Hello,

We supply classroom robot kits to a large education group. It reopens our price every spring, so the landed cost must start at 85 euros a kit or less and leave room to fall. We need a new kit for a wheeled ball collecting robot, 100,000 kits a year.

Pupils of ten and up build the robot by hand and take it apart again, without tools or glue. They also change the cells without a tool. It must fit the group's building system: 8 mm pitch, 4.9 mm holes with 6.2 x 0.8 mm counterbores, 7.8 mm between faces, 4.9 mm studs and 4.8 mm cross axles. Schools already have six-core cables with six-way modular plugs, and we want to keep using them. Power is 9 V from AA cells.

The task is fixed. The robot climbs a 10 degree ramp and drives along a walled lane 220 mm wide. At the lane's end a hollow ball, 52 mm across and 15 g, waits on a stand 85 mm high. The robot takes the ball, holds it securely and lifts it at least 100 mm. Then, with its body still standing between the walls, it offers the ball to a pupil up to 30 degrees to either side. On the flat it should do 0.3 m/s on fresh cells. Ready to run it may weigh 1 kg, because it will be carried and dropped.

It is used indoors on desks and floors. It has to pass EN 71-1 and EN IEC 62115, also when a pupil holds a wheel or the arm still.

We mould plastics and rubber and have a tool room, presses, die cutting and an assembly hall. Our regular suppliers do machining, castings, sheet metal, springs, circuit boards, motors, cables and standard hardware.

Please send us a proposal.

Kind regards,
Purchasing, classroom kits

# The design

**What the lane and the ramp ask**

I size for the 1 kg limit. On the ramp the weight pulls back with 1 x 9.81 x sin 10° = 1.7 N. With 56 mm tyres that is 0.048 N m at the axle. A speed of 0.3 m/s needs 102 rpm. The ball weighs only 0.15 N, but it sits far out in front.

The lane settles the steering. Two separately driven sides would let the robot turn on the spot, but a body this long cannot turn between walls 220 mm apart. So I swivel the whole front axle, like a handcart's, and drive the rear. The front wheels run free on their own stubs, so the axle can swing while the robot stands. Their track is 150 mm. Over the tyre corners and the cables the body stays about 190 mm wide at any lock.

**One motor to lift and hold, one to steer and offer**

Lifting, holding, offering, steering and driving are five jobs. A motor for each would be simple, but motors with their gears are among the dearest things in the kit, and 85 euros decides for three.

A plain lever could lift the ball, but it would need a second motor to grip. I use lazy tongs instead: two parallelograms and a closing four-bar that ends in a two-pronged fork under a two-fingered jaw. As the crank turns 66°, the fork lifts the ball by 143 mm and the jaw closes over it. The prongs stand 48 mm apart inside, so a 52 mm ball rests between them. The ball alone asks 0.15 N x 0.143 m / 1.15 rad = 0.019 N m on average. With the links I estimate 0.05 N m, still to be tested.

The arm stands on a turret that is geared to the steering. Two 24-tooth gears would fit three holes apart, but they give only the wheels' own 30° each way. Both gears carry a tooth on the arms of their cross hole, so the turret always sits half a tooth, 7.5°, off centre. One side would then get only 22.5°. With 40 teeth driving 24, at module 1, the centres are 32 mm, exactly four holes. The turret then reaches 42° left and 57° right. A holed plate over both axles keeps the centre distance. The turret has 0.17 x 24/40 = 0.10 N m to turn an arm that weighs about 1.5 N.

The arm servo leans 13° nose down on a moulded bracket. If it stood level, the ball's seat would be 42 mm higher and the fork would pass over the ball.

**The same servo three times**

Drive, steering and arm get the same closed servo, so one set of moulds serves all three. A 9 V can motor turns at 8,200 rpm free and about 5,600 at work. The speed target allows a reduction of up to 55:1. I take 4 x 3 x 2 x 2 = 48:1 in spur gears, which gives 117 rpm at 0.17 N m and up to 0.5 N m at stall. That is over three times what the ramp or the arm needs.

The gears are moulded. The train is glass-filled nylon for tooth strength, the motor's pinion is plain nylon because it is pressed on, and the output gear is acetal because it runs in the ABS shells. Its 10 mm journals turn in 10.2 mm bores, and the hub's flanges run on the shells with 0.1 mm of play. The other gears, except the motor's pinion, turn on 1.5 mm steel pins. A slotted disc and a light fork count the turns.

A held wheel or arm is the hot case. In each servo a self-resetting fuse holds 0.6 A and trips at 1.2 A. The motor works at 0.55 A and stalls at 1.4 A on the cells. That trips the fuse while they are fresh, but at 5.4 V the stall draws only about 1.4 x 5.4/9 = 0.84 A, and the fuse may never open while the motor heats. So a thermal cut-out is glued to the flat of each motor's can, in its black lead. It opens at 80 °C, before the ABS round the motor softens at about 90 °C. Before release a held wheel and a held arm must pass on fresh and on tired cells.

**A chassis made of servos**

The servos carry pin holes on the 8 mm grid, so they form most of the frame. The steering servo lies flat with its hub upright, and the drive servo stands on end behind it. A 16-stud brick ties them on the left and a 9-hole beam on the right. The rear hub sits one hole higher than the front stubs. Over the 144 mm wheelbase the chassis therefore stands atan(8/144) = 3.2° nose up, which I accept to stay on the grid.

One solid axle carries both rear wheels, with a strut as its second bearing beside the far wheel. A differential would spare the tyres in turns, but it adds gears and cost.

The controller could lie low between the axles, but the ramp wants weight on the driven wheels. I put it over the rear axle. I estimate the centre of mass 52 mm ahead of that axle and 87 mm up. On the ramp about three quarters of the weight then rests on the rear tyres, and they need a friction of about 0.24. The robot would tip backward at atan(52/87) = 31°.

**Pieces that grip and let go**

At 100,000 kits, and nearly 300 pieces in each, every building piece is moulded. Beams, bricks, bushes and cases are ABS, which holds its size well enough to grip. Pins, axles and the outer gears are acetal, which springs and slides. Solid beams would be heavier and would sink at the thick places, so I pocket them between the holes down to a 1.8 mm web.

The moulds shape the pieces. Beams part at mid height with 0.6° of draft each way. Bricks draw toward their studs, and side pins form their holes. Where mould halves shut on each other in a window, the edges lean 3°. The tyres are rubber, moulded on a core and stretched over the rims.

**Power, cables and order of building**

Six AA cells lie in the controller's back, between stamped spring contacts. The main board drives each motor through its own bridge. It has three motor sockets, four sensor sockets and USB. Each flat cable carries two motor cores, ground, 5 V and two encoder signals. I buy the motors, thermal cut-outs, light forks, steel pins, screws, sockets, plugs, cells, display and loudspeaker.

The factory closes the servos and the controller with screws. The pupil joins the two chassis servos, then adds the turret's bearing, the left rail, the front axle and the gears. The arm goes onto the turret axle, followed by the rear axle, its wheels, the controller and the cables. For new cells the controller pulls off four smooth pins, at about 15 N each, and its hatch unsnaps.

**Check against the brief**

- Lane: met only with the steering within about 10°. The body is about 190 mm wide at any lock against 220, but the arm swings with the steering, and at larger angles the fork crosses the line of the wall. Whether it passes over depends on the walls' height, which the buyer must tell us. If it can't, the arm must be raised before steering further.
- Speed: met on fresh cells, 117 rpm x 176 mm = 0.34 m/s. It falls as the cells run down to 5.4 V.
- Ramp: met on torque, 0.048 N m against 0.17. The tyres' grip is to be tested.
- Mass: met, about 0.8 kg against 1 kg.
- Lift: met, 143 mm against 100.
- Secure hold: to be tested. The jaw cages the ball and does not squeeze it. If it shakes out, the fingers must close further.
- Offering to the side: the swing is enough, 42° on the worse side against 30, but the raised fork then reaches over the wall. If it can't clear the wall, the arm must stand higher.
- Taking the ball at 85 mm: to be tested. The unloaded seat suits a stand of about 89 mm. The arm stands on one plastic axle, and I estimate that it nods 2° empty, which brings the seat to about 83 mm. Creep will add to this. The bracket's angle must be corrected for the measured sag.
- Building system and 9 V: met with six 1.5 V cells and the brief's sizes, except the controller's counterbores: 0.9 mm deep, and 6.0 mm wide on its back. They must become 6.2 x 0.8 mm.
- Cables: met for plugs with the latch in the middle. Plugs with the latch to one side would need other jacks, so the schools' type has to be confirmed first.
- Building and cell change without tools: no pupil's joint needs one, but hand forces are to be tested. The kingpin grips in five cross holes, whose fit must be eased if it sticks. The controller must come off to reach the hatch.
- EN 71-1, EN IEC 62115 and drops: to be tested, with the fuses and the thermal cut-outs as the provision for a held wheel or arm. The fuses surely cover it on fresh cells only, so on tired ones it rests on the cut-outs.
- 85 euros: not costed. Three motors, one servo design and shared pieces serve it. Parts, moulds, assembly and freight must be priced, and press time for 100,000 kits worked out, before an offer.

There are other weak spots. The arm swings against the wheels and points 7.5° right when they are straight; the turret gear's cross hole must be turned half a tooth to centre it. The solid rear axle scrubs in turns. At full lock with a ball I estimate sideways tipping at 19°. The cables loop about 120 mm behind the controller and can catch, so they need a clip, which isn't in the model yet.

design.py (build123d, millimetres) builds the pieces and their assembly, and ends with product, the parts list, where each made piece names the folder of its shop programs. Its other words: bodies: what moves as one, the first standing still; joins: how the copies of a body hold; joints: a tree, each at 0 in the pose drawn; flexible: thin and springy; loops: pins that close a linkage; couples: gears, screws, belts and cables; rolls: how it runs on the floor; cables: drawn only; order: each copy with the way it comes from, and how far; show: about six seconds of the product at work; along: threaded on before the wire is fixed; yearly: how many are made in a year; spec: the ratings, loads, sizes and flows of such a product; drives: what moves each axis; tools: tool points with their payload. Part 1 of 3:

FILE: design.py
import math
from collections import defaultdict
from contextlib import contextmanager
from functools import cache

from build123d import *


# ---- The kit's grid; its moulds hold the gripping faces to 0.02 mm
PITCH = 8
DRAFT = 0.6
SLOPE = math.tan(math.radians(DRAFT))
SHUT_OFF = 3  # degrees of lean on the edges of a window, where the halves of its mould shut on each other
LEAD_IN = 0.35  # chamfer at the mouth of a bore and on the end of a pilot
HOLE = 4.9  # pin hole of the kit's standard
RECESS, RECESS_DEPTH = 6.2, 0.8  # counterbore for a pin's collar and lip
BEAM_W, BEAM_H, THIN_H = 7.4, 7.8, 3.9
RING, POCKET_W, WEB = 7.4, 5.2, 1.8  # pockets between the holes leave a ring round each hole and a web
BEND = math.degrees(math.atan2(4, 3))  # the bent beam spans a 3-4-5 triangle
BRICK_H, PLATE_H, BRICK_WALL, BRICK_ROOF = 9.6, 3.2, 1.5, 1.2
HOLE_BOSS = 6.8  # wall round a pin hole on a gear, or inside a brick
BRICK_COVE = 0.5  # in the corners inside a brick
BRICK_FOOT = 5.8  # a brick's holes above its foot
STUD, STUD_H, STUD_BORE = 4.9, 1.7, 3.1
POST, TUBE, TUBE_BORE = 3.2, 6.5, 4.6  # what grips the studs from inside
AXLE, AXLE_RIB = 4.8, 1.85  # cross axle of the kit's standard
CROSS, CROSS_RIB = 4.75, 1.79  # its hole, a friction fit
PIN, PIN_BORE, PIN_SLOT, PIN_SLOT_L = 4.7, 3.0, 1.6, 6.6
RIDGE, RIDGE_W, RIDGE_SPAN = 4.97, 0.5, 2.6  # six ridges take the play out of a friction pin
COLLAR, COLLAR_H = 5.9, 0.8
COLLAR_FLATS = 4.8  # across the collar in the middle of a pin
LIP, LIP_H, LIP_RAMP = 5.5, 0.9, 45  # snaps into the counterbore, and lets go at about 15 N
BUSH_WAIST, BUSH_FLANGE = 6.7, 1.2
TURRET_DIP = 13  # the arm servo leans nose down; one bracket gives the angle
BRACKET_DROP, BRACKET_FOOT, BRACKET_TOE = 14, 10, 9.4

# ---- Outer gears and wheels
STEER_TEETH, TURRET_TEETH, GEAR_MODULE, GEAR_W, GEAR_WEB = 40, 24, 1, 3.7, 1.8
BACKLASH = 0.2  # of a pair, in modules
KNOB_R, KNOB_D, KNOB_H = 9.5, 6.4, 4.4
RIM_D, RIM_W, RIM_WALL, RIM_RIDGE, RIM_RIDGE_W = 30.4, 20, 1.6, 33, 9
TYRE_BEAD = 29.5  # 3% under the rim, so that it grips
TYRE_D, TYRE_W, TYRE_WALL, TREAD_DEPTH, TREAD_COUNT = 56, 26, 2.9, 1.9, 14

# ---- Servo: x from the hub to the socket, y toward the drum, z along the hub; widths are from the middle
WALL, EDGE, PLAY = 1.4, 1, 0.1
COVE = WALL / 2  # in the corners between walls
NOSE_R, NOSE_W, BODY_W, DRUM_R, DRUM_W = 11.9, 7, 12, 17.5, 20
DRUM_PANEL, PANEL_DEPTH = 12, 0.25  # a sunk square on each end of the drum
NOSE_NOTCH, NOSE_NOTCH_AT = 6.4, 210  # lets a beam pass beside the hub
DRUM, BULGE, BULGE_R, BULGE_STEP = Vector(62, 15), Vector(45, 6.5), 10.5, 1.2
BAND_FROM, GROOVES, GROOVE_FROM, GROOVE_STEP = 137, 8, 132, 10  # the cover's ribbed band, in degrees round the drum
BACK, SOCKET_END, SOCKET_Y, SOCKET_H, SOCKET_W, TAIL = 84, 96, 15.5, 17, 8, 81.1
COVER_W, COVER_WALL = BODY_W - WALL - 0.05, 1.7
SOCKET_COVE = 0.6  # round the socket's root
COVER_EYE, EYE_OUTLINE = BODY_W - 2 * WALL - PLAY, [(75.6, 22.2), (BACK, 22.2), (BACK, 32), (72.4, 32)]  # the web that hangs the cover on a screw post
NOSE_OUTLINE = [(0, 0, NOSE_R), (43.2, 2 - NOSE_R, 2), (52, -3.1, 2), (45, NOSE_R - 2, 2)]
BODY_OUTLINE = [(BULGE.X, BULGE.Y, BULGE_R), (54, -3.5, 2), (75.1, -3.5, 2), (77.3, 3.8, -0.2), (92, 6, 2), (92, 15, 2), (70, 19, -2), (54.6, 21.7, 7.2)]
COVER_OUTLINE = [(DRUM.X, DRUM.Y, DRUM_R - PLAY), (BACK - 2, -1, 2), (BACK - 3, 28.3, 3), (73.2, 30.9, -1)]
FRONT_LUG, REAR_LUG = [Vector(k * PITCH, 2 * PITCH) for k in (1, 2, 3)], [Vector(k * PITCH, -2 * PITCH) for k in (7, 8, 9)]
FRONT_LUG_OUTLINE = [(3, 12.6, 1.5), (26.2, 12.6, 1.5), (3 * PITCH, 2 * PITCH, BEAM_W / 2), (PITCH, 2 * PITCH, BEAM_W / 2)]
REAR_LUG_OUTLINE = [(7 * PITCH, -2 * PITCH, BEAM_W / 2), (9 * PITCH, -2 * PITCH, BEAM_W / 2), (81.5, -8, 1.5), (81.5, -6, 1.5), (53.8, -6, 1.5)]
HUB_R, HUB_W, HUB_FLANGE, HUB_RIM, HUB_NECK = 11.5, 11.9, 11, 7.8, 4.9
HUB_BACK = NOSE_W + PLAY  # both flanges run on the shells, and keep the hub from tilting more than half a degree
HUB_RIB, HUB_SLOT, HUB_DIMPLE = 3.8, (1, 2.2), 2.4
HUB_CUP_R, HUB_FLOOR = 10.85, (2.2, 3.8)  # room for the lips of the pins in the hub
JOURNAL, JOURNAL_BORE, SPIGOT, SPIGOT_END, SPIGOT_GRIP, AXLE_WAY = 10, 10.2, 8, 8, 0.045, 5.2
HUB_SOCKET = 8.6  # the floor of a hub disc's socket clears the stubs of the spigot's gates
BEAD, BEAD_L, BEAD_Z = 0.15, 4, (6, 6.2, 6.7, 7.5)  # locks a hub disc on its spigot
SERVO_SCREWS = [Vector(18.5, -8.3), Vector(43.4, -7.9), Vector(72.5, -2), Vector(78.7, 25.5)]  # the last closes the far side of the drum, through the cover's eye
SCREW = (2.2, 9.5, 4.2, 1.83)  # thread, length, head across and high
SCREW_SEAT, SCREW_PILOT, SCREW_WAY, SCREW_HEAD_ROOM, SCREW_BOSS, BOSS_PILOT = 5, 1.7, 2.4, 4.5, 4.4, 3.6  # the pilots guide the shell before the pins enter it
GEAR_PIN, PIN_SEAT, PIN_GUIDE, GEAR_BORE, PIN_BOSS, END_PLAY = 1.5, 1.48, 1.55, 1.62, 3.4, 0.2  # each pin is shut in at both ends
PILOT_ROOM = 0.4  # round each pilot, so that the gears' pins alone locate the shell
GUIDE_RUN = 0.3  # the last idler's pin has a round guide; those of the others are so much longer along the train
WHEEL_RECESS, PINION_RECESS = 1.7, 0.9  # let the pins' bosses reach into the third and fourth gear
CAN_D, CAN_FLATS, CAN_BACK, CAN_FACE, CAN_BOSS, CAN_BOSS_H = 24, 18.3, -16.5, 3.5, 6, 1.5  # a 260 frame with a shortened can
MOTOR_PAD, MOTOR_PAD_T = (12.4, 6.4), 3  # foam, squeezed by 30%: it takes up the can's length and holds its face on the cradle
MOTOR_AT = DRUM - Vector(0.4, 0)  # ahead of the drum's middle, so that the encoder's teeth run clear of the light fork
CUT_OUT, CUT_OUT_LEADS = (3, 6, 12), 3  # thermal cut-out on the flat of the can: thick, wide and long; between its leads
CRADLE_RIBS, KNURL = (55, 120, 240, 280), 1.54  # degrees round the drum, clear of the gears; across the shaft's knurl
TIE_W, TIE_END, TIE_R = 1.1, 9.4, 11.6  # webs that keep the first gears in mesh: they end clear of the encoder's disc, and meet the cradle's ribs at that radius

# The train, 48:1, as (module, teeth, profile shift)
ADDENDUM = 0.85  # in modules
PINION, FIRST_IDLER, ENCODER = (0.4, 10, 0.25), (0.4, 30, -0.25), (0.4, 32, -0.25)
WHEEL_2, PINION_2 = (0.4, 40, 0.25), (0.6, 9, 0.25)
WHEEL_3, PINION_3 = (0.6, 27, -0.25), (0.7, 10, 0.15)
WHEEL_4, PINION_4 = (0.7, 20, -0.15), (0.9, 10, 0.1)
LAST_IDLER, OUTPUT = (0.9, 13, -0.1), (0.9, 20, 0.1)
FINE, LOW, HIGH, MIDDLE = (5.6, 7.8), (-4.5, -2), (2, 4.5), (-1.8, 1.8)  # the levels on which they mesh
PINION_ENDS = 5.3, 7.2  # the stubs of its gates pass under the encoder's disc
GEAR_2_NECK, GEAR_2_FOOT = 1.5, -2.8  # the ends of its pinion and of its shank
DISC_R, DISC_T, DISC_SLOTS, SLOT_R = 9.4, 0.8, 12, (7.6, 8.7)
SERVO_BOARD_X, SERVO_BOARD_Y, SERVO_BOARD_T, SERVO_BOARD = 81, 14, 1, (16, 18)
BOARD_TAB = (-4.4, 2.6, 10.5)  # from, to, and how far out: one carries the light fork, the other the motor's socket
LIGHT_FORK, FORK_SLOT, FORK_AT = (4, 4, 5), (2, 2.9), 8  # high, wide and long; its slot's width and depth; its middle along the hub
LEAD_SOCKET, LEAD_PLUG, LEAD_PITCH, LEAD_D = (4.2, 4.5, 1.4), (3.2, 3.4, 1.3), 1.2, 0.8  # Molex Pico-EZmate 78171-0002 and its plug
MOTOR_SOCKET_AT = Vector(-0.9, -7.3)  # on the board
JACK, JACK_DEPTH, JACK_PEGS = (14, 13.2), 13.8, (3.25, 3.5, 5.08)  # six-way modular jack (6P6C), top entry, seen from its mouth; its pegs' holes, toward the latch and to each side
PLUG, PLUG_IN, PLUG_L, LATCH_W, LATCH_TAIL_W = (6.6, 9.65), 11, 15, 6, 3.2

# ---- Controller: its back on z = 0, the motor ports toward +y
CASE, CASE_H, CASE_R, CASE_WALL, CASE_SEAM = (72, 112), 40, 4, 1.6, 22.6
CELLS, CELL_D, CELL_L, CELL_PITCH, CELL_Z = 6, 14.3, 50.3, 14.8, 9.1  # IEC LR6
BAY, BAY_FLOOR = (55.8, CELLS * CELL_PITCH + 0.6), 16.6
HATCH_ENDS, HATCH_PLAY = (-51, 48), 0.15  # two tongues hook under the case at the first end, a sprung tab snaps in at the other
TONGUES, TONGUE_W, TONGUE_L = (-16, 16), 8, 1.8
TAB_W, TAB_H, TAB_T, TAB_END, TAB_BARB, NAIL_W = 16, 14, 1.3, 53, 0.7, 7  # lets go at about 3 N
CASE_SCREWS = [Vector(sx * 31.4, sy * 35) for sx in (1, -1) for sy in (1, -1)]
BACK_HOLES = [Vector(side * 4 * PITCH, k * PITCH) for side in (1, -1) for k in (1, 0, -1)]
SIDE_HOLES, SIDE_HOLE_Z, SIDE_GRIP = [end * k * PITCH for end in (1, -1) for k in (1.5, 2.5, 3.5)], 34.5, PITCH - RECESS_DEPTH - 0.1
END_BAND, BEZEL, KEY_STRIP, FACE_STEP = 8, 2.5, (13, 46), 0.4  # sunk into the face: a band at each end, a frame round the window, a strip under the keys
VENTS, VENT, VENT_PITCH = 3, (1.6, 7), 3.6
MAIN_BOARD, MAIN_BOARD_R, MAIN_BOARD_T = (68.4, 108), 2.5, 1.6
PORTS, USB_PORT = [k * 15.4 for k in (1.5, 0.5, -0.5, -1.5)], -23.7  # three motors and USB at one end, four sensors at the other
SIDE_JACK, SIDE_JACK_DEPTH, SIDE_JACK_PEGS = (14, 12.2), 13, (2.3, 6, 6)  # Wayconn MJEA-660X1; its pegs' holes, behind the mouth and to each side
USB, USB_DEPTH, USB_LUGS = (11, 12), 16.5, (2.33, 10.3, 6.02)  # USB type B, On Shore USB-B1HSxx; its lugs' holes, likewise
SCREEN_AT, SCREEN, SCREEN_WINDOW, SCREEN_T = Vector(0, 22.5), (48, 34), (42, 28), 3
KEYS = [(Vector(0, -5), 11, 11), (Vector(-15, -5), 9, 9), (Vector(15, -5), 9, 9), (Vector(0, -16), 11, 5)]
KEY_MAT_AT, KEY_MAT, KEY_MAT_T, KEY_PEGS = Vector(0, -8.5), (46, 24), 1.2, [Vector(side * 18, y) for side in (1, -1) for y in (0.5, -16)]
SWITCH_H, KEY_GAP, KEY_PROUD = 13, 0.5, 1.6
SPEAKER_AT, SPEAKER_D, SPEAKER_H, SPEAKER_CONE = Vector(0, -32), 20, 4, 16.8
CONTACT_T, CONTACT_W, CONTACT_R, CONTACT_BRIDGE = 0.3, 10, 0.6, 9
CONTACT_ROOT, CONTACT_FOLD, CONTACT_LEAF, CONTACT_LEAD, CONTACT_TURN = 13.9, 0.3, 8.5, 1.2, 50
CONTACT_PRESS, CONTACT_FREE = 0.3, 6  # into the cell as drawn, and degrees further open when free: 3 N on the shortest LR6 cell, 49.2 mm, and 6 N on the longest
TANG, TANG_L, TANG_BARB, TANG_FUNNEL = 4, 2.6, 0.1, 0.9  # pressed through a funnel into a slit in the bay's floor, where its barbs bite
CONTACT_TAIL, CONTACT_SLOT = 2.2, (1, 2.4)  # a terminal's tail, and its plated slot in the board

# ---- Chassis: its origin lies under the steering axis, x runs to the rear
STEER_HUB = Vector(0, 0, TYRE_D / 2 + 5 * PITCH)
STUB = STEER_HUB + Vector(-1, 0, -5) * PITCH  # the middle of the line through the front wheels
DRIVE_HUB = STEER_HUB + Vector(17, -1, -4) * PITCH
TURRET_AT = STEER_HUB + Vector(GEAR_MODULE * (STEER_TEETH + TURRET_TEETH) / 2, 0, 0)
CONTROLLER_AT = DRIVE_HUB + Vector(-1, 8, 5.5) * PITCH  # ahead of the rear axle and inside the far wheel
GEAR_LEVEL = 4  # the outer gears, in holes above the steering hub
ARM_RISE = 63  # the arm servo's rear lug above that hub: the fixed link clears the plate's studs as the arm nods on its axle; drawn unloaded
FRONT_TRACK, REAR_WHEELS = 150, (-40, 58)
STEER, STEER_LOCK = 6, 30  # as it stands, and the most to each side
TONGS_OPEN, TONGS_HOLD = 73, 139  # between the fixed link and the crank: as it stands, and with the ball caged but not squeezed
TONGS_ENDS = (143, 72)  # the links meet just beyond each
BALL_SEAT = (16, 13.5)  # a 52 mm ball lies against the deck, so far along the prongs' tips and above them; the fork takes it off a stand about 85 mm high
STRAND = 2.2

UP = (Align.CENTER, Align.CENTER, Align.MIN)


def polar(r, degrees):
    return Vector(r * math.cos(math.radians(degrees)), r * math.sin(math.radians(degrees)))


def heading(v):
    return math.degrees(math.atan2(v.Y, v.X))


def meet(a, from_a, b, from_b, side):
    """The point at those distances from a and b, left (1) or right (-1) of the way from a to b."""
    d = (b - a).length
    return a + polar(from_a, heading(b - a) + side * math.degrees(math.acos((from_a**2 + d * d - from_b**2) / (2 * from_a * d))))


def belt(circles, inset=0, least=0):
    """The outline round circles (x, y, radius), taken anticlockwise; a negative radius is a hollow corner, and the others keep the least radius."""
    circles = [(Vector(x, y), r - inset) for x, y, r in circles]
    pairs = zip(circles, circles[1:] + circles[:1])
    normals = [heading(b - a) - math.degrees(math.acos((ra - rb) / (b - a).length)) for (a, ra), (b, rb) in pairs]
    arcs = []
    for (at, r), before, after in zip(circles, normals[-1:] + normals, normals):
        sweep = (after - before) % 360 - 360 * (r < 0)
        if 0 < r < least:
            at, r = at - polar((least - r) / math.cos(math.radians(sweep / 2)), before + sweep / 2), least
        arcs.append([at + polar(r, before + sweep * k / 2) for k in range(3)])
    return Face(Wire([edge for arc, then in zip(arcs, arcs[1:] + arcs[:1]) for edge in (Edge.make_three_point_arc(*arc), Edge.make_line(arc[-1], then[0]))]))


def row(count, start=(0, 0), degrees=0):
    """Hole centres at the kit's pitch."""
    return [Vector(start) + polar(PITCH * k, degrees) for k in range(count)]


def prism(sketch, z0, z1, slope=DRAFT):
    """The sketch from z0 to z1, narrowing toward z1."""
    way = Vector(0, 0, 1 if z1 > z0 else -1)
    solids = []
    for face in sketch.faces():
        with BuildPart() as p:
            extrude(Pos(0, 0, z0) * face, abs(z1 - z0), dir=way)
            if slope:
                draft([f for f in p.faces() if abs(f.normal_at().Z) < 0.01], Plane((0, 0, z0), z_dir=way), slope)
        solids.append(p.solid())
    return Part(solids)


def cushion(sketch, z0, z1, radius):
    """A prism with a rounded far edge."""
    with BuildPart() as p:
        add(prism(sketch, z0, z1))
        fillet(p.edges().group_by(Axis.Z)[-1 if z1 > z0 else 0], radius)
    return p.part


def window(sketch, head, rim):
    """The room of an opening in a wall: the sketch at its head, widening toward the rim."""
    return prism(sketch, head, rim, -SHUT_OFF)


def post(at, d, z0, z1):
    """A round boss or bore from its root at z0 to its end at z1, where it has that diameter."""
    return Pos(*tuple(at)[:2]) * turned([(0, z0), (d / 2 + SLOPE * abs(z1 - z0), z0), (d / 2, z1), (0, z1)])


def pilot(at, d, z0, z1):
    """A boss with a chamfer on its end."""
    r, lead = d / 2, math.copysign(LEAD_IN, z1 - z0)
    return Pos(*tuple(at)[:2]) * turned([(0, z0), (r + SLOPE * abs(z1 - z0), z0), (r, z1 - lead), (r - LEAD_IN, z1), (0, z1)])


def bore(at, d, mouth, floor, slope=SLOPE):
    """The room of a hole with a lead-in at its mouth; it has that diameter at its floor."""
    r, lead = d / 2 + slope * abs(floor - mouth), math.copysign(LEAD_IN, floor - mouth)
    return Pos(*tuple(at)[:2]) * turned([(0, mouth), (r + LEAD_IN, mouth), (r, mouth + lead), (d / 2, floor), (0, floor)])


def slot(at, d, mouth, floor):
    """The room of a pin's guide that opens downward, drawn out along x."""
    oblong = lambda d: belt([(at.X + side * GUIDE_RUN / 2, at.Y, d / 2) for side in (1, -1)])
    with BuildPart() as p:
        add(prism(oblong(d), floor, mouth, -DRAFT))
        add(prism(oblong(d + 2 * (LEAD_IN + SLOPE * (floor - mouth))), mouth, mouth + 2 * LEAD_IN, 45))
    return p.part


def block(lo, hi):
    """A box between two corners."""
    return Solid.make_box(*(abs(b - a) for a, b in zip(lo, hi)), Plane(tuple(map(min, lo, hi))))


def patch(x0, y0, x1, y1):
    """A rectangle between two corners."""
    return Pos((x0 + x1) / 2, (y0 + y1) / 2) * Face.make_rect(abs(x1 - x0), abs(y1 - y0))


def slab(sketch, height):
    """The sketch about z = 0, drafted both ways from its middle."""
    with BuildPart() as p:
        add(prism(sketch, 0, height / 2))
        mirror(about=Plane.XY)
    return p.part


def turned(points):
    """A solid turned about z from (radius, z) points."""
    return Solid.revolve(Face(Wire.make_polygon([(r, 0, z) for r, z in points])), 360, Axis.Z)


def cross(across, rib):
    with BuildSketch() as s:
        Rectangle(across + 1, rib)
        Rectangle(rib, across + 1)
        Circle(across / 2, mode=Mode.INTERSECT)
    return s.sketch


@cache
def pin_hole(height=BEAM_H):
    """The room of a pin hole with both counterbores, about z = 0."""
    h, step = height / 2 + 0.2, height / 2 - RECESS_DEPTH
    half = [(HOLE / 2 + step * SLOPE, step), (RECESS / 2 - 0.05, step), (RECESS / 2, h), (0, h)]
    return turned([*((r, -z) for r, z in reversed(half)), (HOLE / 2, 0), *half])


@cache
def axle_hole(height=BEAM_H):
    """The room of a cross hole with a lead-in at both ends, about z = 0."""
    h = height / 2
    with BuildPart() as p:
        extrude(cross(CROSS, CROSS_RIB), h - 1, both=True)
        for side in (1, -1):
            add(prism(cross(CROSS, CROSS_RIB), side * (h - 1), side * (h + 0.2), -10))
    return p.part


def flat_beam(outline, legs, crosses=(), height=BEAM_H):
    """Holes along the legs of an outline, and a pocket between each two of them on both faces."""
    holes = list({(round(c.X, 3), round(c.Y, 3)): c for leg in legs for c in leg}.values())
    with BuildSketch() as pockets:
        for leg in legs:
            for a, b in zip(leg, leg[1:]):
                with Locations(Location((a + b) / 2, (b - a).get_signed_angle(Vector(1, 0)))):
                    Rectangle(PITCH - 3.2, POCKET_W)
        with Locations(holes):
            Circle(RING / 2, mode=Mode.SUBTRACT)
    with BuildPart() as beam:
        add(slab(outline, height))
        for side in (1, -1):
            add(prism(pockets.sketch, side * height / 2, side * WEB / 2, 2 * DRAFT), mode=Mode.SUBTRACT)
        with Locations([c for c in holes if all((c - x).length > 1 for x, _ in crosses)]):
            add(pin_hole(height), mode=Mode.SUBTRACT)
        for centre, degrees in crosses:
            with Locations(Location(centre, degrees)):
                add(axle_hole(height), mode=Mode.SUBTRACT)
    return beam.part


def legs_outline(*legs):
    with BuildSketch() as s:
        for leg in legs:
            with Locations(Location((leg[0] + leg[-1]) / 2, (leg[-1] - leg[0]).get_signed_angle(Vector(1, 0)))):
                SlotCenterToCenter((leg[-1] - leg[0]).length, BEAM_W)
    return s.sketch


def straight_beam(count):
    return flat_beam(legs_outline(row(count)), [row(count)])


def make_beam_3():
    return straight_beam(3)


def make_beam_5():
    return straight_beam(5)


def make_beam_7():
    return straight_beam(7)


def make_beam_9():
    return straight_beam(9)


def make_beam_11():
    return straight_beam(11)


def make_beam_13():
    return straight_beam(13)


def make_beam_15():
    return straight_beam(15)


def make_angle_beam_3x5():
    """Corner hole at the origin, long leg along x, short leg along y."""
    legs = row(5), row(3, degrees=90)
    return flat_beam(legs_outline(*legs), legs)


def make_angle_beam_2x4():
    legs = row(4), row(2, degrees=90)
    return flat_beam(legs_outline(*legs), legs, [(legs[0][-1], 0)])


def make_bent_beam():
    """Prong of the fork and finger of the jaw: six holes along x, then three more turned toward y."""
    long = row(6)
    short = row(4, long[-1], BEND)
    return flat_beam(legs_outline(long, short), (long, short), [(long[0], 0), (short[-1], BEND)])


def make_quarter_beam():
    """A thin 3 x 5 angle whose ends are joined by a quarter ellipse."""
    legs = row(5), row(3, degrees=90)
    a, b, r = 4 * PITCH, 2 * PITCH, BEAM_W / 2
    with BuildSketch() as outline:
        add(legs_outline(*legs))
        with BuildLine():
            knee = Vector(a - 1.3, 9.6)
            RadiusArc((a + r, 0), knee, -11.7)
            RadiusArc(knee, (0, b + r), -51.7)
            Polyline((0, b + r), (0, 0), (a + r, 0))
        make_face()
    with BuildSketch() as window:
        with BuildLine():
            Polyline((r, b + 0.8), (r, r), (a + 0.3, r))
            RadiusArc((a + 0.3, r), (a - 3, 7.5), -9)
            RadiusArc((a - 3, 7.5), (r, b + 0.8), -49)
        make_face()
    with BuildPart() as p:
        add(flat_beam(outline.sketch, legs, [(legs[0][0], 0), (legs[0][3], 0), (legs[1][-1], 0)], THIN_H))
        extrude(window.sketch, THIN_H, both=True, mode=Mode.SUBTRACT)
    return p.part


def brick(count):
    """A brick of count studs: its first hole at the origin, holes along z, studs toward y."""
    length, middle = count * PITCH - 0.2, (count / 2 - 1) * PITCH
    holes = row(count - 1)
    foot = Plane((middle, -BRICK_FOOT, 0), x_dir=(1, 0, 0), z_dir=(0, 1, 0))
    with BuildSketch() as outside:
        Rectangle(length, BEAM_H)
    with BuildSketch() as inside:
        Rectangle(length - 2 * BRICK_WALL, BEAM_H - 2 * BRICK_WALL + 0.02)
    with BuildSketch() as tubes:
        with Locations(holes):
            Circle(HOLE_BOSS / 2)
            with Locations((0, 1.5)):
                Rectangle(HOLE_BOSS, 3)
    with BuildPart() as room:
        add(foot * prism(inside.sketch, 0, BRICK_H - BRICK_ROOF))
        extrude(tubes.sketch, BEAM_H, both=True, mode=Mode.SUBTRACT)
        fillet([e for e in room.edges() if e.center().Y > 1 - BRICK_FOOT and (abs(e.center().Z) > 1 or e.center().Y > 1)], BRICK_COVE)
        with Locations(foot), GridLocations(PITCH, 0, count - 1, 1):
            Cylinder(POST / 2, 3, align=UP, mode=Mode.SUBTRACT)
    with BuildPart() as p:
        add(foot * prism(outside.sketch, 0, BRICK_H))
        add(room.part, mode=Mode.SUBTRACT)
        with Locations(foot.offset(BRICK_H)), GridLocations(PITCH, 0, count, 1):
            add(stud(STUD_BORE))
        with Locations(holes):
            add(pin_hole(), mode=Mode.SUBTRACT)
    return p.part


@cache
def stud(bore=0):
    r = STUD / 2
    return turned([(bore / 2, 0), (r, 0), (r, STUD_H - 0.2), (r - 0.2, STUD_H), (bore / 2, STUD_H)])


def make_brick_4():
    return brick(4)


def make_brick_6():
    return brick(6)


def make_brick_8():
    return brick(8)


def make_brick_16():
    return brick(16)


def plate(count, holed):
    """Two studs wide, centred on the origin, its foot on z = 0."""
    length, width = count * PITCH - 0.2, 2 * PITCH - 0.2
    with BuildSketch() as outside:
        Rectangle(length, width)
    with BuildSketch() as inside:
        Rectangle(length - 2 * BRICK_WALL, width - 2 * BRICK_WALL)
        with GridLocations(PITCH, 0, count - 1, 1):
            Circle((HOLE + 2 if holed else TUBE) / 2, mode=Mode.SUBTRACT)  # thicker round a hole
    with BuildPart() as p:
        add(prism(outside.sketch, 0, PLATE_H))
        extrude(inside.sketch, PLATE_H - BRICK_ROOF, mode=Mode.SUBTRACT)
        with Locations((0, 0, PLATE_H)), GridLocations(PITCH, PITCH, count, 2):
            add(stud())
        with GridLocations(PITCH, 0, count - 1, 1):
            add(post((0, 0), HOLE, PLATE_H, 0) if holed else post((0, 0), TUBE_BORE, 0, PLATE_H - BRICK_ROOF), mode=Mode.SUBTRACT)
    return p.part


def make_fork_plate():
    return plate(6, False)


def make_gear_plate():
    return plate(8, True)


@cache
def pin_end(modules=1, ridged=True):
    """A hollow pin from its collar at z = 0 to its slotted tip; the lip is oval, so that it passes the hole when the slot closes."""
    r, bore, tip, rise = PIN / 2, PIN_BORE / 2, modules * PITCH - 0.1, (LIP - PIN) / 2 / math.tan(math.radians(LIP_RAMP))
    foot = tip - LIP_H
    with BuildSketch() as oval:
        SlotOverall(LIP + 0.02, PIN + 0.1)
    with BuildSketch(Plane.XY.offset(COLLAR_H)) as ridges:
        Rectangle(LIP, RIDGE_W)
        with GridLocations(RIDGE_SPAN, 0, 2, 1):
            Rectangle(RIDGE_W, LIP)
        Circle(RIDGE / 2, mode=Mode.INTERSECT)
        Circle(r - 0.2, mode=Mode.SUBTRACT)
    with BuildPart() as p:
        add(turned([(bore, 0), (r, 0), (r, foot), (LIP / 2, foot + rise), (LIP / 2, foot + rise + 0.05), (r, tip), (bore, tip)]))
        extrude(oval.sketch, tip, mode=Mode.INTERSECT)
        add(turned([(bore, 0), (COLLAR / 2, 0), (COLLAR / 2, COLLAR_H), (bore, COLLAR_H)]))
        if ridged:
            extrude(ridges.sketch, foot - 0.3 - COLLAR_H)
        with Locations((0, 0, tip - PIN_SLOT_L)):
            Box(PIN_SLOT, LIP + 1, PITCH, align=UP, mode=Mode.SUBTRACT)
    return p.part


def double_ended(above, below):
    """Two flats on the collar keep the gate's stub clear of the counterbore."""
    with BuildPart() as p:
        add(above)
        add(below, rotation=(180, 0, 0))
        with GridLocations(0, COLLAR_FLATS + COLLAR, 1, 2):
            Box(COLLAR, COLLAR, 2 * COLLAR_H, mode=Mode.SUBTRACT)
    return p.part


def make_pin():
    return double_ended(pin_end(), pin_end())


def make_pivot_pin():
    return double_ended(pin_end(ridged=False), pin_end(ridged=False))


def make_long_pin():
    """Two beams above its collar, one below."""
    return double_ended(pin_end(2), pin_end())


def shaft(z0, z1):
    r = AXLE / 2
    with BuildPart() as p:
        extrude(Pos(0, 0, z0) * cross(AXLE, AXLE_RIB), z1 - z0)
        add(turned([(0, z0), (r - 0.5, z0), (r + 0.1, z0 + 0.6), (r + 0.1, z1 - 0.6), (r - 0.5, z1), (0, z1)]), mode=Mode.INTERSECT)
    return p.part


def make_axle_pin():
    """Cross end above, round end below."""
    with BuildPart() as p:
        add(shaft(-0.6, PITCH - 0.1))
        add(pin_end(), rotation=(180, 0, 0))
        with Locations((0, 0, -COLLAR_H)):
            Cylinder(PIN / 2 - 0.2, COLLAR_H, align=UP)
    return p.part


def axle(modules):
    return shaft(0.1, modules * PITCH - 0.1)


def make_axle_3():
    return axle(3)


def make_axle_4():
    return axle(4)


def make_axle_6():
    return axle(6)


def make_axle_8():
    return axle(8)


def make_axle_12():
    return axle(12)


def bush(height):
    h, r, waist = height / 2, BEAM_W / 2, BUSH_WAIST / 2
    with BuildPart() as p:
        add(turned([(0, -h), (r, -h), (r, BUSH_FLANGE - h), (waist, BUSH_FLANGE - h + 0.4), (waist, h - BUSH_FLANGE - 0.4), (r, h - BUSH_FLANGE), (r, h), (0, h)]))
        add(axle_hole(height), mode=Mode.SUBTRACT)
    return p.part


def make_bush():
    return bush(BEAM_H)


def make_half_bush():
    return bush(THIN_H)


def make_bush_pin():
    """A long pin above z = 0 on a bush that takes an axle's end."""
    with BuildPart() as p:
        with Locations((0, 0, -BEAM_H / 2 - 0.1)):
            add(make_bush())
        add(pin_end(2))
        with Locations((0, 0, -BUSH_FLANGE)):
            Cylinder(COLLAR / 2, COLLAR_H + BUSH_FLANGE, align=UP)
        extrude(cross(CROSS, CROSS_RIB), -PITCH / 2, mode=Mode.SUBTRACT)
    return p.part


def pin_carrier(body, spots):
    """Pins on both faces of a connector's body."""
    with BuildPart() as p:
        add(body)
        for side in (0, 180):
            with Locations(spots), Locations(Rot(side, 0, 0) * Pos(0, 0, PITCH / 2)):
                add(pin_end())
                with Locations((0, 0, -1.4)):
                    Cylinder(COLLAR / 2, 1.4, align=UP)
    return p.part


def make_four_pin_connector():
    """Pins along z at both ends and a hole between them; two holes along y."""
    ends = [(-PITCH, 0), (PITCH, 0)]
    with BuildSketch() as outline:
        SlotCenterToCenter(2 * PITCH, BEAM_H)
    with BuildSketch() as pockets:
        with Locations((-3.9, 0), (3.9, 0)):
            Rectangle(1.2, POCKET_W)
    with BuildSketch() as recess:
        Rectangle(PITCH, POCKET_W)
    with BuildPart() as p:
        add(pin_carrier(Rot(90, 0, 0) * slab(outline.sketch, BEAM_H), ends))
        with Locations(ends):
            add(pin_hole(), rotation=(90, 0, 0), mode=Mode.SUBTRACT)
        add(pin_hole(), mode=Mode.SUBTRACT)
        for side in (90, -90):
            extrude(Rot(side, 0, 0) * Pos(0, 0, WEB / 2) * pockets.sketch, BEAM_H, mode=Mode.SUBTRACT)
            extrude(Rot(side, 0, 0) * Pos(0, 0, BEAM_H / 2 - 0.5) * recess.sketch, BEAM_H, mode=Mode.SUBTRACT)
    return p.part


def make_double_pin():
    """Two pins on each face, one pitch apart, and a cross hole along y between them."""
    with BuildSketch() as outline:
        SlotCenterToCenter(PITCH, BEAM_W)
    with BuildPart() as p:
        extrude(outline.sketch, BEAM_H / 2, both=True)
        add(pin_carrier(p.part, [(-PITCH / 2, 0), (PITCH / 2, 0)]))
        add(axle_hole(BEAM_W), rotation=(90, 0, 0), mode=Mode.SUBTRACT)
        with GridLocations(PITCH + 1.4, 0, 2, 1):
            for side in (90, -90):
                with Locations(Rot(side, 0, 0) * Pos(0, 0, WEB / 2)):
                    Box(2.2, POCKET_W, BEAM_W, align=UP, mode=Mode.SUBTRACT)
    return p.part


def make_cross_block():
    """Cross hole along z at the origin, pin hole along y one pitch along x."""
    with BuildSketch() as plan:
        Circle(BEAM_W / 2)
        Rectangle(PITCH + BEAM_H / 2, BEAM_W, align=(Align.MIN, Align.CENTER))
    with BuildSketch(Plane.XZ) as side:
        with Locations((PITCH, 0)):
            Circle(BEAM_H / 2)
            Rectangle(2 * PITCH, BEAM_H, align=(Align.MAX, Align.CENTER))
    with BuildPart() as p:
        add(slab(plan.sketch, BEAM_H))
        extrude(side.sketch, BEAM_H, both=True, mode=Mode.INTERSECT)
        add(axle_hole(), mode=Mode.SUBTRACT)
        with Locations((PITCH, 0)):
            add(pin_hole(), rotation=(90, 0, 0), mode=Mode.SUBTRACT)
        for side in (90, -90):
            with Locations(Pos(3.7, 0) * Rot(side, 0, 0) * Pos(0, 0, WEB / 2)):
                Box(1.2, POCKET_W, BEAM_W, align=UP, mode=Mode.SUBTRACT)
    return p.part


def make_rail_block():
    """Three modules long: two cross holes along z, and a pin hole across between them."""
    with BuildSketch() as outline:
        SlotCenterToCenter(2 * PITCH, BEAM_W)
    with BuildPart() as p:
        add(slab(outline.sketch, BEAM_H))
        with GridLocations(2 * PITCH, 0, 2, 1):
            add(axle_hole(), mode=Mode.SUBTRACT)
        add(pin_hole(), rotation=(90, 0, 0), mode=Mode.SUBTRACT)
        for side in (0, 180):
            with GridLocations(PITCH, 0, 2, 1), Locations(Rot(side, 0, 0) * Pos(0, 0, WEB / 2)):
                Box(1.1, POCKET_W - 1, BEAM_H, align=UP, mode=Mode.SUBTRACT)
    return p.part


def make_turret_bracket():
    """Three pin holes along z, rising by the turret's dip, over a foot with a cross hole along y"""
    holes = row(3, degrees=TURRET_DIP)
    foot = -BRACKET_DROP + BRACKET_FOOT / 2
    with BuildSketch() as outline:
        add(legs_outline(holes))
        Rectangle(BEAM_W - 0.4, BRACKET_DROP, align=(Align.CENTER, Align.MAX))
        with Locations((0, foot)):
            Rectangle(BRACKET_TOE + 0.2, BRACKET_FOOT)
    with BuildSketch() as toe:
        with Locations((0, foot)):
            Rectangle(BRACKET_TOE, BRACKET_FOOT - 0.2)
    with BuildSketch() as pocket:
        with Locations((0, foot)):
            Rectangle(BRACKET_TOE - 4, BRACKET_FOOT - 3)
    with BuildPart() as p:
        add(flat_beam(outline.sketch, [holes]))
        add(prism(toe.sketch, BEAM_H / 2, PITCH + BRACKET_TOE / 2))
        add(prism(pocket.sketch, -BEAM_H / 2, BEAM_H / 2), mode=Mode.SUBTRACT)
        with Locations((0, foot, PITCH)):
            add(axle_hole(BRACKET_FOOT), rotation=(90, 0, 0), mode=Mode.SUBTRACT)
    return p.part


def gear_outline(module, teeth, shift=0.0, addendum=1.0):
    """Involute teeth of 20 degrees, one of them along x."""
    alpha, pitch_r = math.radians(20), module * teeth / 2
    base, tip, root = pitch_r * math.cos(alpha), pitch_r + module * (addendum + shift), pitch_r - module * (addendum + 0.25 - shift)
    involute = lambda a: math.tan(a) - a
    half = (math.pi / 2 + 2 * shift * math.tan(alpha) - BACKLASH / 2) / teeth + involute(alpha)
    width = lambda r: math.degrees(half - involute(math.acos(min(base / r, 1))))
    low = max(base, root)
    flank = (low, 0.55 * low + 0.45 * tip, tip)
    edges = []
    for k in range(teeth):
        at, step = 360 * k / teeth, 360 / teeth
        for side in (-1, 1):
            edges.append(Edge.make_three_point_arc(*(polar(r, at + side * width(r)) for r in flank)))
            if root < base:
                edges.append(Edge.make_line(polar(root, at + side * width(low)), polar(low, at + side * width(low))))
        edges.append(Edge.make_line(polar(tip, at - width(tip)), polar(tip, at + width(tip))))
        edges.append(Edge.make_line(polar(root, at + width(low)), polar(root, at + step - width(low))))
    return Face(Wire(edges))


def kit_gear(teeth, pin_holes, axle_holes):
    """A toothed rim on a thin web, with a boss round each hole."""
    with BuildSketch() as recess:
        Circle(GEAR_MODULE * teeth / 2 - 3)
        with Locations(pin_holes + axle_holes):
            Circle(HOLE_BOSS / 2, mode=Mode.SUBTRACT)
    with BuildPart() as p:
        extrude(gear_outline(GEAR_MODULE, teeth), GEAR_W / 2, both=True)
        for side in (1, -1):
            extrude([Pos(0, 0, side * GEAR_WEB / 2) * f for f in recess.faces() if f.area > 3], GEAR_W, dir=(0, 0, side), mode=Mode.SUBTRACT)
        with Locations(pin_holes):
            Cylinder(HOLE_BOSS / 2, BEAM_H - 2 * RECESS_DEPTH)
        with Locations(axle_holes):
            Cylinder(HOLE_BOSS / 2 - 0.2, BEAM_H)
            add(axle_hole(), mode=Mode.SUBTRACT)
        with Locations(pin_holes):
            Cylinder(HOLE / 2, BEAM_H + 1, mode=Mode.SUBTRACT)
    return p.part


def quartered(*spots):
    return [Vector(s).rotate(Axis.Z, 90 * k) for s in spots for k in range(4)]


def make_gear_40():
    return kit_gear(STEER_TEETH, quartered((4, 4), (12, 4), (12, -4)), [Vector(), *quartered((PITCH, 0))])


def make_gear_24():
    return kit_gear(TURRET_TEETH, quartered((4, 4)), [Vector()])


def make_knob_wheel():
    with BuildPart() as knob:
        Cylinder(KNOB_D / 2, KNOB_H)
        fillet(knob.edges().filter_by(GeomType.CIRCLE), KNOB_H / 2 - 0.2)
    with BuildPart() as p:
        with BuildSketch() as hub:
            Circle(BEAM_W / 2)
        add(slab(hub.sketch, BEAM_H))
        for turn in (0, 90):
            Box(2 * KNOB_R, 2.4, 3, rotation=(0, 0, turn))
        with PolarLocations(KNOB_R, 4):
            add(knob.part)
        add(axle_hole(), mode=Mode.SUBTRACT)
    return p.part


def make_rim():
    """Centred on the origin: the hub bar with its ribs lies toward -z, the open dish toward +z."""
    r, h, ridge, inner = RIM_D / 2, RIM_W / 2, RIM_RIDGE_W / 2, RIM_D / 2 - RIM_WALL
    hub = -h + BEAM_H / 2
    web = hub + BEAM_H / 2
    with BuildSketch() as bar:
        SlotCenterToCenter(2 * PITCH, BEAM_W)
        for turn in (0, 60, 120):
            Rectangle(2 * inner + 1, 1.4, rotation=turn)
    with BuildPart() as p:
        add(turned([(0, web), (inner, web), (inner + 0.2, h - 0.5), (inner + 0.6, h), (r - 0.4, h), (r - 0.06, h - 0.5), (r, ridge), (RIM_RIDGE / 2 - 0.4, ridge - 1), (RIM_RIDGE / 2, 0),
                    (RIM_RIDGE / 2 - 0.4, 1 - ridge), (r, -ridge), (r - 0.06, 0.5 - h), (r - 0.4, -h), (inner + 0.5, -h), (inner + 0.1, 0.5 - h), (inner, web - RIM_WALL), (0, web - RIM_WALL)]))
        add(prism(bar.sketch, web - 0.5, -h))
        for face in (web, web - RIM_WALL):
            fillet(p.edges().filter_by_position(Axis.Z, face - 0.01, face + 0.01), RIM_WALL / 2)
        with Locations((0, 0, hub)):
            add(axle_hole(), mode=Mode.SUBTRACT)
            with GridLocations(2 * PITCH, 0, 2, 1):
                add(pin_hole(), mode=Mode.SUBTRACT)
    return p.part


def tyre_section(inset):
    """The balloon's section, inset from its outside."""
    r, h, seat = TYRE_D / 2 - inset, TYRE_W / 2 - inset, TYRE_BEAD / 2
    with BuildSketch() as s:
        with BuildLine():
            bead, shoulder = (seat, RIM_W / 2 + 0.6 - inset), (r - 3.2 + 0.3 * inset, h - 1.2 + 0.25 * inset)
            for side in (1, -1):
                ThreePointArc((bead[0], side * bead[1]), (seat + 5, side * h), (shoulder[0], side * shoulder[1]))
            ThreePointArc(shoulder, (r, 0), (shoulder[0], -shoulder[1]))
            Line(bead, (bead[0], -bead[1]))
        make_face()
    return s.sketch


def tread_notch(z0, z1, start, sweep):
    """A notch between two planes across the tyre; start and sweep in degrees."""
    with BuildSketch(Plane.XZ) as band:
        add(tyre_section(-0.5))
        add(tyre_section(TREAD_DEPTH), mode=Mode.SUBTRACT)
        with Locations((TYRE_D / 2 - 5.5, z0)):
            Rectangle(8, z1 - z0, align=(Align.MIN, Align.MIN), mode=Mode.INTERSECT)
    with BuildPart() as p:
        revolve(Rot(0, 0, start) * band.sketch, Axis.Z, sweep)
    return p.part


def tyre_room():
    """The section of the hollow, with the groove for the rim's ridge."""
    with BuildSketch(Plane.XZ) as room:
        add(tyre_section(TYRE_WALL))
        Rectangle(RIM_D + 3.6, TYRE_W, mode=Mode.SUBTRACT)
        Rectangle(RIM_D / 2 + 2.5, RIM_RIDGE_W + 0.4, align=(Align.MIN, Align.CENTER))
    return room.sketch


def make_tyre():
    """A hollow balloon tyre with two staggered rows of stepped notches."""
    step = 360 / TREAD_COUNT
    with BuildPart() as notch:
        add(tread_notch(0.8, 8, 0, 0.42 * step))
        add(tread_notch(6.6, TYRE_W, 0.24 * step, 0.46 * step))
    with BuildPart() as p:
        with BuildSketch(Plane.XZ, mode=Mode.PRIVATE) as carcass:
            add(tyre_section(0))
        revolve(carcass.sketch, Axis.Z)
        revolve(tyre_room(), Axis.Z, mode=Mode.SUBTRACT)
        with PolarLocations(0, TREAD_COUNT, 3):
            add(notch.part, mode=Mode.SUBTRACT)
        with PolarLocations(0, TREAD_COUNT, 3 + step / 2):
            add(mirror(notch.part, Plane.XY, mode=Mode.PRIVATE), mode=Mode.SUBTRACT)
    return p.part


def centres(a, b):
    return a[0] * (a[1] + b[1]) / 2


AT_LAST_IDLER = polar(centres(OUTPUT, LAST_IDLER), 4)
AT_GEAR_4 = AT_LAST_IDLER + polar(centres(LAST_IDLER, PINION_4), -3)
AT_GEAR_3 = meet(AT_GEAR_4, centres(WHEEL_4, PINION_3), BULGE, centres(WHEEL_3, PINION_2), -1)
AT_FIRST_IDLER = meet(BULGE, centres(WHEEL_2, FIRST_IDLER), MOTOR_AT, centres(FIRST_IDLER, PINION), 1)
AT_ENCODER = MOTOR_AT + polar(centres(PINION, ENCODER), -10)
# Each spindle: its place, the ends of its gear's bore, the ends of its pin
SPINDLES = {
    "last idler": (AT_LAST_IDLER, MIDDLE, (-6, 6)),
    "gear 4": (AT_GEAR_4, (LOW[0] + WHEEL_RECESS, MIDDLE[1]), (-6, 6)),
    "gear 3": (AT_GEAR_3, (LOW[0] + PINION_RECESS, HIGH[1] - WHEEL_RECESS), (-6, 6)),
    "gear 2": (BULGE, (GEAR_2_FOOT, FINE[1]), (-5.4, 10.6)),
    "first idler": (AT_FIRST_IDLER, (CAN_FACE + END_PLAY, FINE[1]), (4, 12)),
    "encoder": (AT_ENCODER, (CAN_FACE + END_PLAY, FINE[1] + DISC_T), (4, 12)),
}


def disc(at, r):
    return Pos(at) * Face(Wire.make_circle(r))


def band_zone(grow):
    """Where the cover takes the place of the shells' wall."""
    start = BAND_FROM + 3 * grow
    corners = [DRUM + polar(10, start), (76, 7), (BACK - 2, 7), (BACK - 2, 3), (BACK + grow, 3), (BACK + grow, 36), (46, 36), DRUM + polar(22, start)]
    return Face(Wire.make_polygon(corners))


def can_outline(grow=0):
    return disc(MOTOR_AT, CAN_D / 2 + grow) & patch(MOTOR_AT.X - CAN_FLATS / 2 - grow, 0, MOTOR_AT.X + CAN_FLATS / 2 + grow, 2 * MOTOR_AT.Y)


@cache
def servo_skin():
    """The outside of one half of the servo."""
    with BuildPart() as p:
        add(cushion(belt(NOSE_OUTLINE), 0, NOSE_W, 0.3))
        add(cushion(belt(BODY_OUTLINE), 0, BODY_W, EDGE))
        add(cushion(belt([(BULGE.X, BULGE.Y, BULGE_R), (DRUM.X, DRUM.Y, DRUM_R)], BULGE_STEP + 0.2), BODY_W - EDGE, BODY_W + BULGE_STEP, 0.8))
        add(cushion(disc(DRUM, DRUM_R), 0, DRUM_W, 1.5 * EDGE))
        with Locations(DRUM + Vector(0, 0, DRUM_W)):
            Box(DRUM_PANEL, DRUM_PANEL, 2 * PANEL_DEPTH, mode=Mode.SUBTRACT)
    return p.part


@cache
def servo_room():
    """The inside of one half, low under the hub's cup, with the windows for the cover and its socket."""
    nose, body = (belt(outline, WALL, EDGE) for outline in (NOSE_OUTLINE, BODY_OUTLINE))
    with BuildPart() as p:
        add(cushion(nose, 0, HUB_FLOOR[0], COVE))
        add(cushion(nose - disc(Vector(), HUB_CUP_R + WALL), 0, NOSE_W - WALL, COVE))
        add(cushion(body, 0, BODY_W - WALL, COVE))
        add(cushion(disc(DRUM, DRUM_R - WALL), 0, DRUM_W - WALL, COVE))
        add(window(band_zone(PLAY), BODY_W - WALL, 0))
        add(window(patch(BACK - 1, SOCKET_Y - SOCKET_H / 2, SOCKET_END, 30), SOCKET_W + PLAY, 0))
    return p.part


def roof_over(at):
    """The inside height of a shell at that place."""
    return (DRUM_W if (at - DRUM).length < DRUM_R else BODY_W if at.X > BULGE.X - 1 else NOSE_W) - WALL


@cache
def half_shell():
    """What both shells share: the skin, the cup under the hub, the shelf in the cover's corner, and the rib that holds the board's edge."""
    with BuildSketch() as shelf:
        add(belt(COVER_OUTLINE, COVER_WALL + 0.15) & patch(75, SERVO_BOARD_Y + BOARD_TAB[1] + 2 * PLAY, BACK, 36))
        add(disc(DRUM, DRUM_R - WALL + PLAY), mode=Mode.SUBTRACT)
    with BuildPart() as p:
        add(servo_skin())
        add(servo_room(), mode=Mode.SUBTRACT)
        add(cushion(disc(Vector(), HUB_CUP_R), NOSE_W, HUB_FLOOR[1], COVE), mode=Mode.SUBTRACT)
        add(bore((0, 0), JOURNAL_BORE, HUB_FLOOR[0], NOSE_W, 0), mode=Mode.SUBTRACT)
        add(prism(shelf.sketch, BODY_W - WALL, BODY_W - 2 * WALL))
        add(block((SERVO_BOARD_X - 1.5, 5, 8), (SERVO_BOARD_X - PLAY, 9, BODY_W - 1)))
    return p.part


def lug(outline, holes):
    """A pocketed lug of the gear shell, a beam thick; its lower half stands clear of the other shell."""
    shells = lambda gap: belt(NOSE_OUTLINE, -gap) + belt(BODY_OUTLINE, -gap)
    with BuildSketch() as pockets:
        add(belt(outline, 1.1) - shells(1.2))
        with Locations(holes):
            Circle(RING / 2, mode=Mode.SUBTRACT)
    with BuildPart() as p:
        add(prism(belt(outline), 0, BEAM_H / 2))
        add(prism(belt(outline) - shells(PLAY), 0, -BEAM_H / 2))
        for side in (1, -1):
            add(prism(Sketch([f for f in pockets.faces() if f.area > 2]), side * BEAM_H / 2, side * WEB / 2, 2 * DRAFT), mode=Mode.SUBTRACT)
    return p.part


def post_root(at):
    """The height at which a screw's post leaves the roof, or the shelf."""
    return BODY_W - WALL if at is SERVO_SCREWS[-1] else roof_over(at) + 0.5


def can_lead_in(mouth):
    return prism(can_outline(2 * LEAD_IN), mouth, mouth + 2 * LEAD_IN, 45)


def idler_ties():
    """A triangle of webs in the drum's end, from the first idler's post to the two ribs that take the motor's thrust."""
    with BuildSketch() as middle:
        Polygon(AT_FIRST_IDLER, *(DRUM + polar(TIE_R, CRADLE_RIBS[k]) for k in (-1, 0)), align=None)
    with BuildSketch() as outside:
        offset(middle.sketch, TIE_W / 2)
    with BuildSketch() as pocket:
        offset(middle.sketch, -TIE_W / 2)
        fillet(pocket.vertices(), TIE_W / 2)
    with BuildPart() as p:
        add(prism(outside.sketch - pocket.sketch, DRUM_W - 1, TIE_END))
    return p.part

def make_gear_shell():
    """The half that carries both lugs and the gears' pins; four ribs centre the motor's face among them."""
    with BuildPart() as cradle:
        for turn in CRADLE_RIBS:
            with Locations(Location(DRUM, turn)):
                add(prism(patch(CAN_D / 2 - 1.2, -0.8, DRUM_R - 2, 0.8), DRUM_W - 1, 0.5))
                add(prism(patch(DRUM_R - 3, -0.7, DRUM_R - 0.8, 0.7), DRUM_W - 1.2, BODY_W - 1))
        extrude(can_outline(0.02), CAN_FACE, mode=Mode.SUBTRACT)
        add(can_lead_in(0.5), mode=Mode.SUBTRACT)
    with BuildPart() as p:
        add(half_shell())
        add(cradle.part)
        add(idler_ties())
        add(prism(Rot(0, 0, NOSE_NOTCH_AT) * patch(HUB_CUP_R - 2, -NOSE_NOTCH / 2, NOSE_R + 1, NOSE_NOTCH / 2), NOSE_W + 1, HUB_FLOOR[1]), mode=Mode.SUBTRACT)
        add(lug(FRONT_LUG_OUTLINE, FRONT_LUG))
        add(lug(REAR_LUG_OUTLINE, REAR_LUG))
        with Locations(FRONT_LUG + REAR_LUG):
            add(pin_hole(), mode=Mode.SUBTRACT)
        for at in SERVO_SCREWS:
            add(pilot(at, SCREW_BOSS, post_root(at), -BOSS_PILOT))
            add(post(at, SCREW_PILOT - 0.08, -BOSS_PILOT, NOSE_W - 1.1), mode=Mode.SUBTRACT)
        for at, (_, top), (_, end) in SPINDLES.values():
            add(post(at, PIN_BOSS, roof_over(at) + 0.5, top + END_PLAY))
            add(bore(at, PIN_SEAT, top + END_PLAY, end, 0), mode=Mode.SUBTRACT)
    return p.part


def make_motor_shell():
    """The half with the motor's cradle and the screws' heads."""
    with BuildSketch() as ribs:
        with Locations(MOTOR_AT):
            Rectangle(1.5, CAN_D + 4)
            with GridLocations(0, 9, 1, 2):
                Rectangle(CAN_FLATS + 5, 1.5)
    with BuildPart() as cradle:
        add(prism(ribs.sketch, DRUM_W - 1, 9))
        add(prism(can_outline(0.2), 8, 0.4 - CAN_BACK), mode=Mode.SUBTRACT)
        add(can_lead_in(9), mode=Mode.SUBTRACT)
        add(post(MOTOR_AT, MOTOR_PAD[0] + 0.6, 8, DRUM_W - WALL), mode=Mode.SUBTRACT)
    with BuildPart() as upright:
        add(half_shell())
        add(cradle.part)
        add(block(SERVO_SCREWS[2], SERVO_SCREWS[2] + Vector(3.5, -2.5, BODY_W - EDGE)))  # joins the third post to its corner
        for at in SERVO_SCREWS:
            add(post(at, SCREW_BOSS + PILOT_ROOM + 1.8, post_root(at), 0))
            add(post(at, SCREW_HEAD_ROOM, BODY_W - WALL * (at is SERVO_SCREWS[-1]), SCREW_SEAT), mode=Mode.SUBTRACT)
            add(bore(at, SCREW_BOSS + PILOT_ROOM, 0, BOSS_PILOT), mode=Mode.SUBTRACT)
            with Locations(at):
                Cylinder(SCREW_WAY / 2, BODY_W, align=UP, mode=Mode.SUBTRACT)
        for at, (foot, _), (end, _) in SPINDLES.values():
            if end < 0:
                add(post(at, PIN_BOSS, roof_over(at) + 0.5, END_PLAY - foot))
                guide = bore if at is AT_LAST_IDLER else slot
                add(guide(at, PIN_GUIDE, END_PLAY - foot, 0.05 - end), mode=Mode.SUBTRACT)
    with BuildPart() as p:
        add(mirror(upright.part, Plane.XY, mode=Mode.PRIVATE))
    return p.part


def make_motor_pad():
    """A ring of foam round the motor's rear boss, in its free thickness."""
    with BuildPart() as p:
        with BuildSketch():
            Circle(MOTOR_PAD[0] / 2)
            Circle(MOTOR_PAD[1] / 2, mode=Mode.SUBTRACT)
        extrude(amount=MOTOR_PAD_T)
    return p.part


def cover_room():
    return prism(belt(COVER_OUTLINE, COVER_WALL, EDGE), -COVER_W, COVER_EYE)


def jack_tunnel():
    """The room for the jack, from outside the socket to the inside of the cover."""
    section = patch(-JACK[0] / 2 - 0.05, -JACK[1] / 2 - 0.05, JACK[0] / 2 + 0.05, JACK[1] / 2 + 0.05)
    return Plane((SERVO_BOARD_X, SOCKET_Y, 0), x_dir=(0, 1, 0), z_dir=(1, 0, 0)) * prism(section, 0, SOCKET_END - SERVO_BOARD_X + 1, -DRAFT)


def make_servo_cover():
    """The grey back of the servo: ribbed band, socket, and a tail bar with three pin holes."""
    reach = Face(Wire.make_polygon([DRUM + polar(10, BAND_FROM), (BACK - 4, 20), (BACK - 4, 3.6), (BACK + 2, 3.6), (BACK + 2, 36), (46, 36), DRUM + polar(22, BAND_FROM)]))
    eye = belt(COVER_OUTLINE, 0.7) & Face(Wire.make_polygon(EYE_OUTLINE))
    groove = turned([(0, -BODY_W), (0.75, -BODY_W), (0.55, 0), (0.75, BODY_W), (0, BODY_W)])
    with BuildSketch() as socket:
        RectangleRounded(SOCKET_H, 2 * SOCKET_W, EDGE)
    with BuildPart() as web:
        extrude(Pos(0, 0, COVER_EYE) * eye, WALL + COVE, dir=(0, 0, -1))
        add(cushion(belt(COVER_OUTLINE, COVER_WALL, EDGE), -COVER_W, COVER_EYE - WALL, COVE), mode=Mode.SUBTRACT)
    with BuildPart() as p:
        add(prism(belt(COVER_OUTLINE), 0, COVER_W))
        add(window(reach, COVER_W, 0), mode=Mode.INTERSECT)
        add(Plane((BACK - 0.5, SOCKET_Y, 0), x_dir=(0, 1, 0), z_dir=(1, 0, 0)) * cushion(socket.sketch, 0, SOCKET_END - BACK + 0.5, 0.4))
        split(bisect_by=Plane.XY)
        root = p.edges().filter_by_position(Axis.X, BACK - 0.2, BACK + 0.2).filter_by_position(Axis.Z, 1, SOCKET_W + PLAY)
        fillet([e for e in root if abs(e.center().Y - SOCKET_Y) < SOCKET_H / 2 + PLAY], SOCKET_COVE)
        mirror(about=Plane.XY)
        add(cover_room(), mode=Mode.SUBTRACT)
        add(prism(belt(COVER_OUTLINE, COVER_WALL), COVER_W, COVER_EYE), mode=Mode.SUBTRACT)
        add(web.part)
        add(bore(SERVO_SCREWS[-1], SCREW_BOSS + 4 * PLAY, COVER_EYE, COVER_EYE - WALL), mode=Mode.SUBTRACT)
        with Locations([DRUM + polar(DRUM_R - PLAY, GROOVE_FROM - GROOVE_STEP * k) for k in range(GROOVES)]):
            add(groove, mode=Mode.SUBTRACT)
        add(jack_tunnel(), mode=Mode.SUBTRACT)
        add(Plane((TAIL, 0, -PITCH), x_dir=(0, 0, 1), z_dir=(1, 0, 0)) * make_beam_3())
    return p.part


def spigot_outline(grow=0):
    return disc(Vector(), JOURNAL / 2 + grow) & patch(*(side * (SPIGOT / 2 + grow) for side in (-1, -1, 1, 1)))


def spigot_beads(grow=0):
    """A bead across each flat of the spigot, with a long ramp on and a short one off."""
    flat, crest = SPIGOT / 2 - SPIGOT_GRIP - 0.02, SPIGOT / 2 + BEAD + grow
    half = list(zip((flat, crest, crest, flat), BEAD_Z))
    with BuildSketch(Plane.XZ) as section:
        Polygon(*half, *((-x, z) for x, z in reversed(half)), align=None)
    with BuildPart() as p:
        for turn in (0, 90):
            extrude(Rot(0, 0, turn) * section.sketch, BEAD_L / 2 + 10 * grow, both=True)
    return p.part


def make_hub_disc():
    """An orange face of the hub: a cross hole and four pin holes, on a socket for the output gear."""
    holes = quartered((PITCH, 0))
    with BuildSketch() as neck:
        for turn in (0, 90):
            Rectangle(2 * PITCH + 1.6, BEAM_W, rotation=turn)
        Circle(JOURNAL / 2 + WALL)
    with BuildSketch(Plane.XY.offset(HUB_FLANGE)) as ribs:
        for turn in (0, 90):
            Rectangle(2 * PITCH, HUB_RIB, rotation=turn)
    with BuildPart() as p:
        add(cushion(disc(Vector(), HUB_R), HUB_BACK, HUB_FLANGE, 0.4))
        for at in holes:
            add(post(at, HUB_RIM - 0.1, HUB_BACK, HUB_W))
        add(post((0, 0), BEAM_W, HUB_FLANGE, HUB_W))
        extrude(ribs.sketch, HUB_W - HUB_FLANGE)
        with Locations((0, 0, HUB_FLANGE)):
            with PolarLocations(PITCH / 2 - 0.3, 4):
                Box(*HUB_SLOT, HUB_W, align=UP, mode=Mode.SUBTRACT)
            with Locations(polar(PITCH, 45)):
                Cylinder(HUB_DIMPLE / 2, 2 * PANEL_DEPTH, mode=Mode.SUBTRACT)
        extrude(Pos(0, 0, HUB_NECK) * neck.sketch, HUB_BACK - HUB_NECK)
        extrude(spigot_outline(-SPIGOT_GRIP), HUB_SOCKET, mode=Mode.SUBTRACT)
        add(prism(spigot_outline(LEAD_IN - 0.1), HUB_NECK, HUB_NECK + LEAD_IN, 45), mode=Mode.SUBTRACT)
        add(spigot_beads(0.01), mode=Mode.SUBTRACT)
        with Locations((0, 0, PITCH)):
            add(axle_hole(), mode=Mode.SUBTRACT)
            with Locations(holes):
                add(pin_hole(), mode=Mode.SUBTRACT)
    return p.part


def teeth(kind, z0, z1):
    return Solid.extrude(Pos(0, 0, z0) * gear_outline(*kind, ADDENDUM), (0, 0, z1 - z0))


def train_gear(ends, *tiers, d=GEAR_BORE):
    """Its bore has a lead-in at both ends; beyond them is room for the bosses of its pin."""
    middle = sum(ends) / 2
    with BuildPart() as p:
        add(list(tiers))
        for end in ends:
            add(bore((0, 0), d, end, middle, 0), mode=Mode.SUBTRACT)
            add(post((0, 0), PIN_BOSS + 2 * END_PLAY, end + math.copysign(2, end - middle), end), mode=Mode.SUBTRACT)
    return p.part


def make_output_gear():
    with BuildPart() as p:
        add(teeth(OUTPUT, *MIDDLE))
        Cylinder(JOURNAL / 2, 2 * HUB_NECK)
        extrude(spigot_outline(), SPIGOT_END - LEAD_IN, both=True)
        for side in (0, 180):
            add(prism(spigot_outline(), SPIGOT_END - LEAD_IN, SPIGOT_END, 45), rotation=(side, 0, 0))
            add(spigot_beads(), rotation=(side, 0, 0))
            add(bore((0, 0), AXLE_WAY, SPIGOT_END, 0), rotation=(side, 0, 0), mode=Mode.SUBTRACT)
    return p.part


def bore_ends(spindle):
    return SPINDLES[spindle][1]


def make_last_idler():
    return train_gear(bore_ends("last idler"), teeth(LAST_IDLER, *MIDDLE))
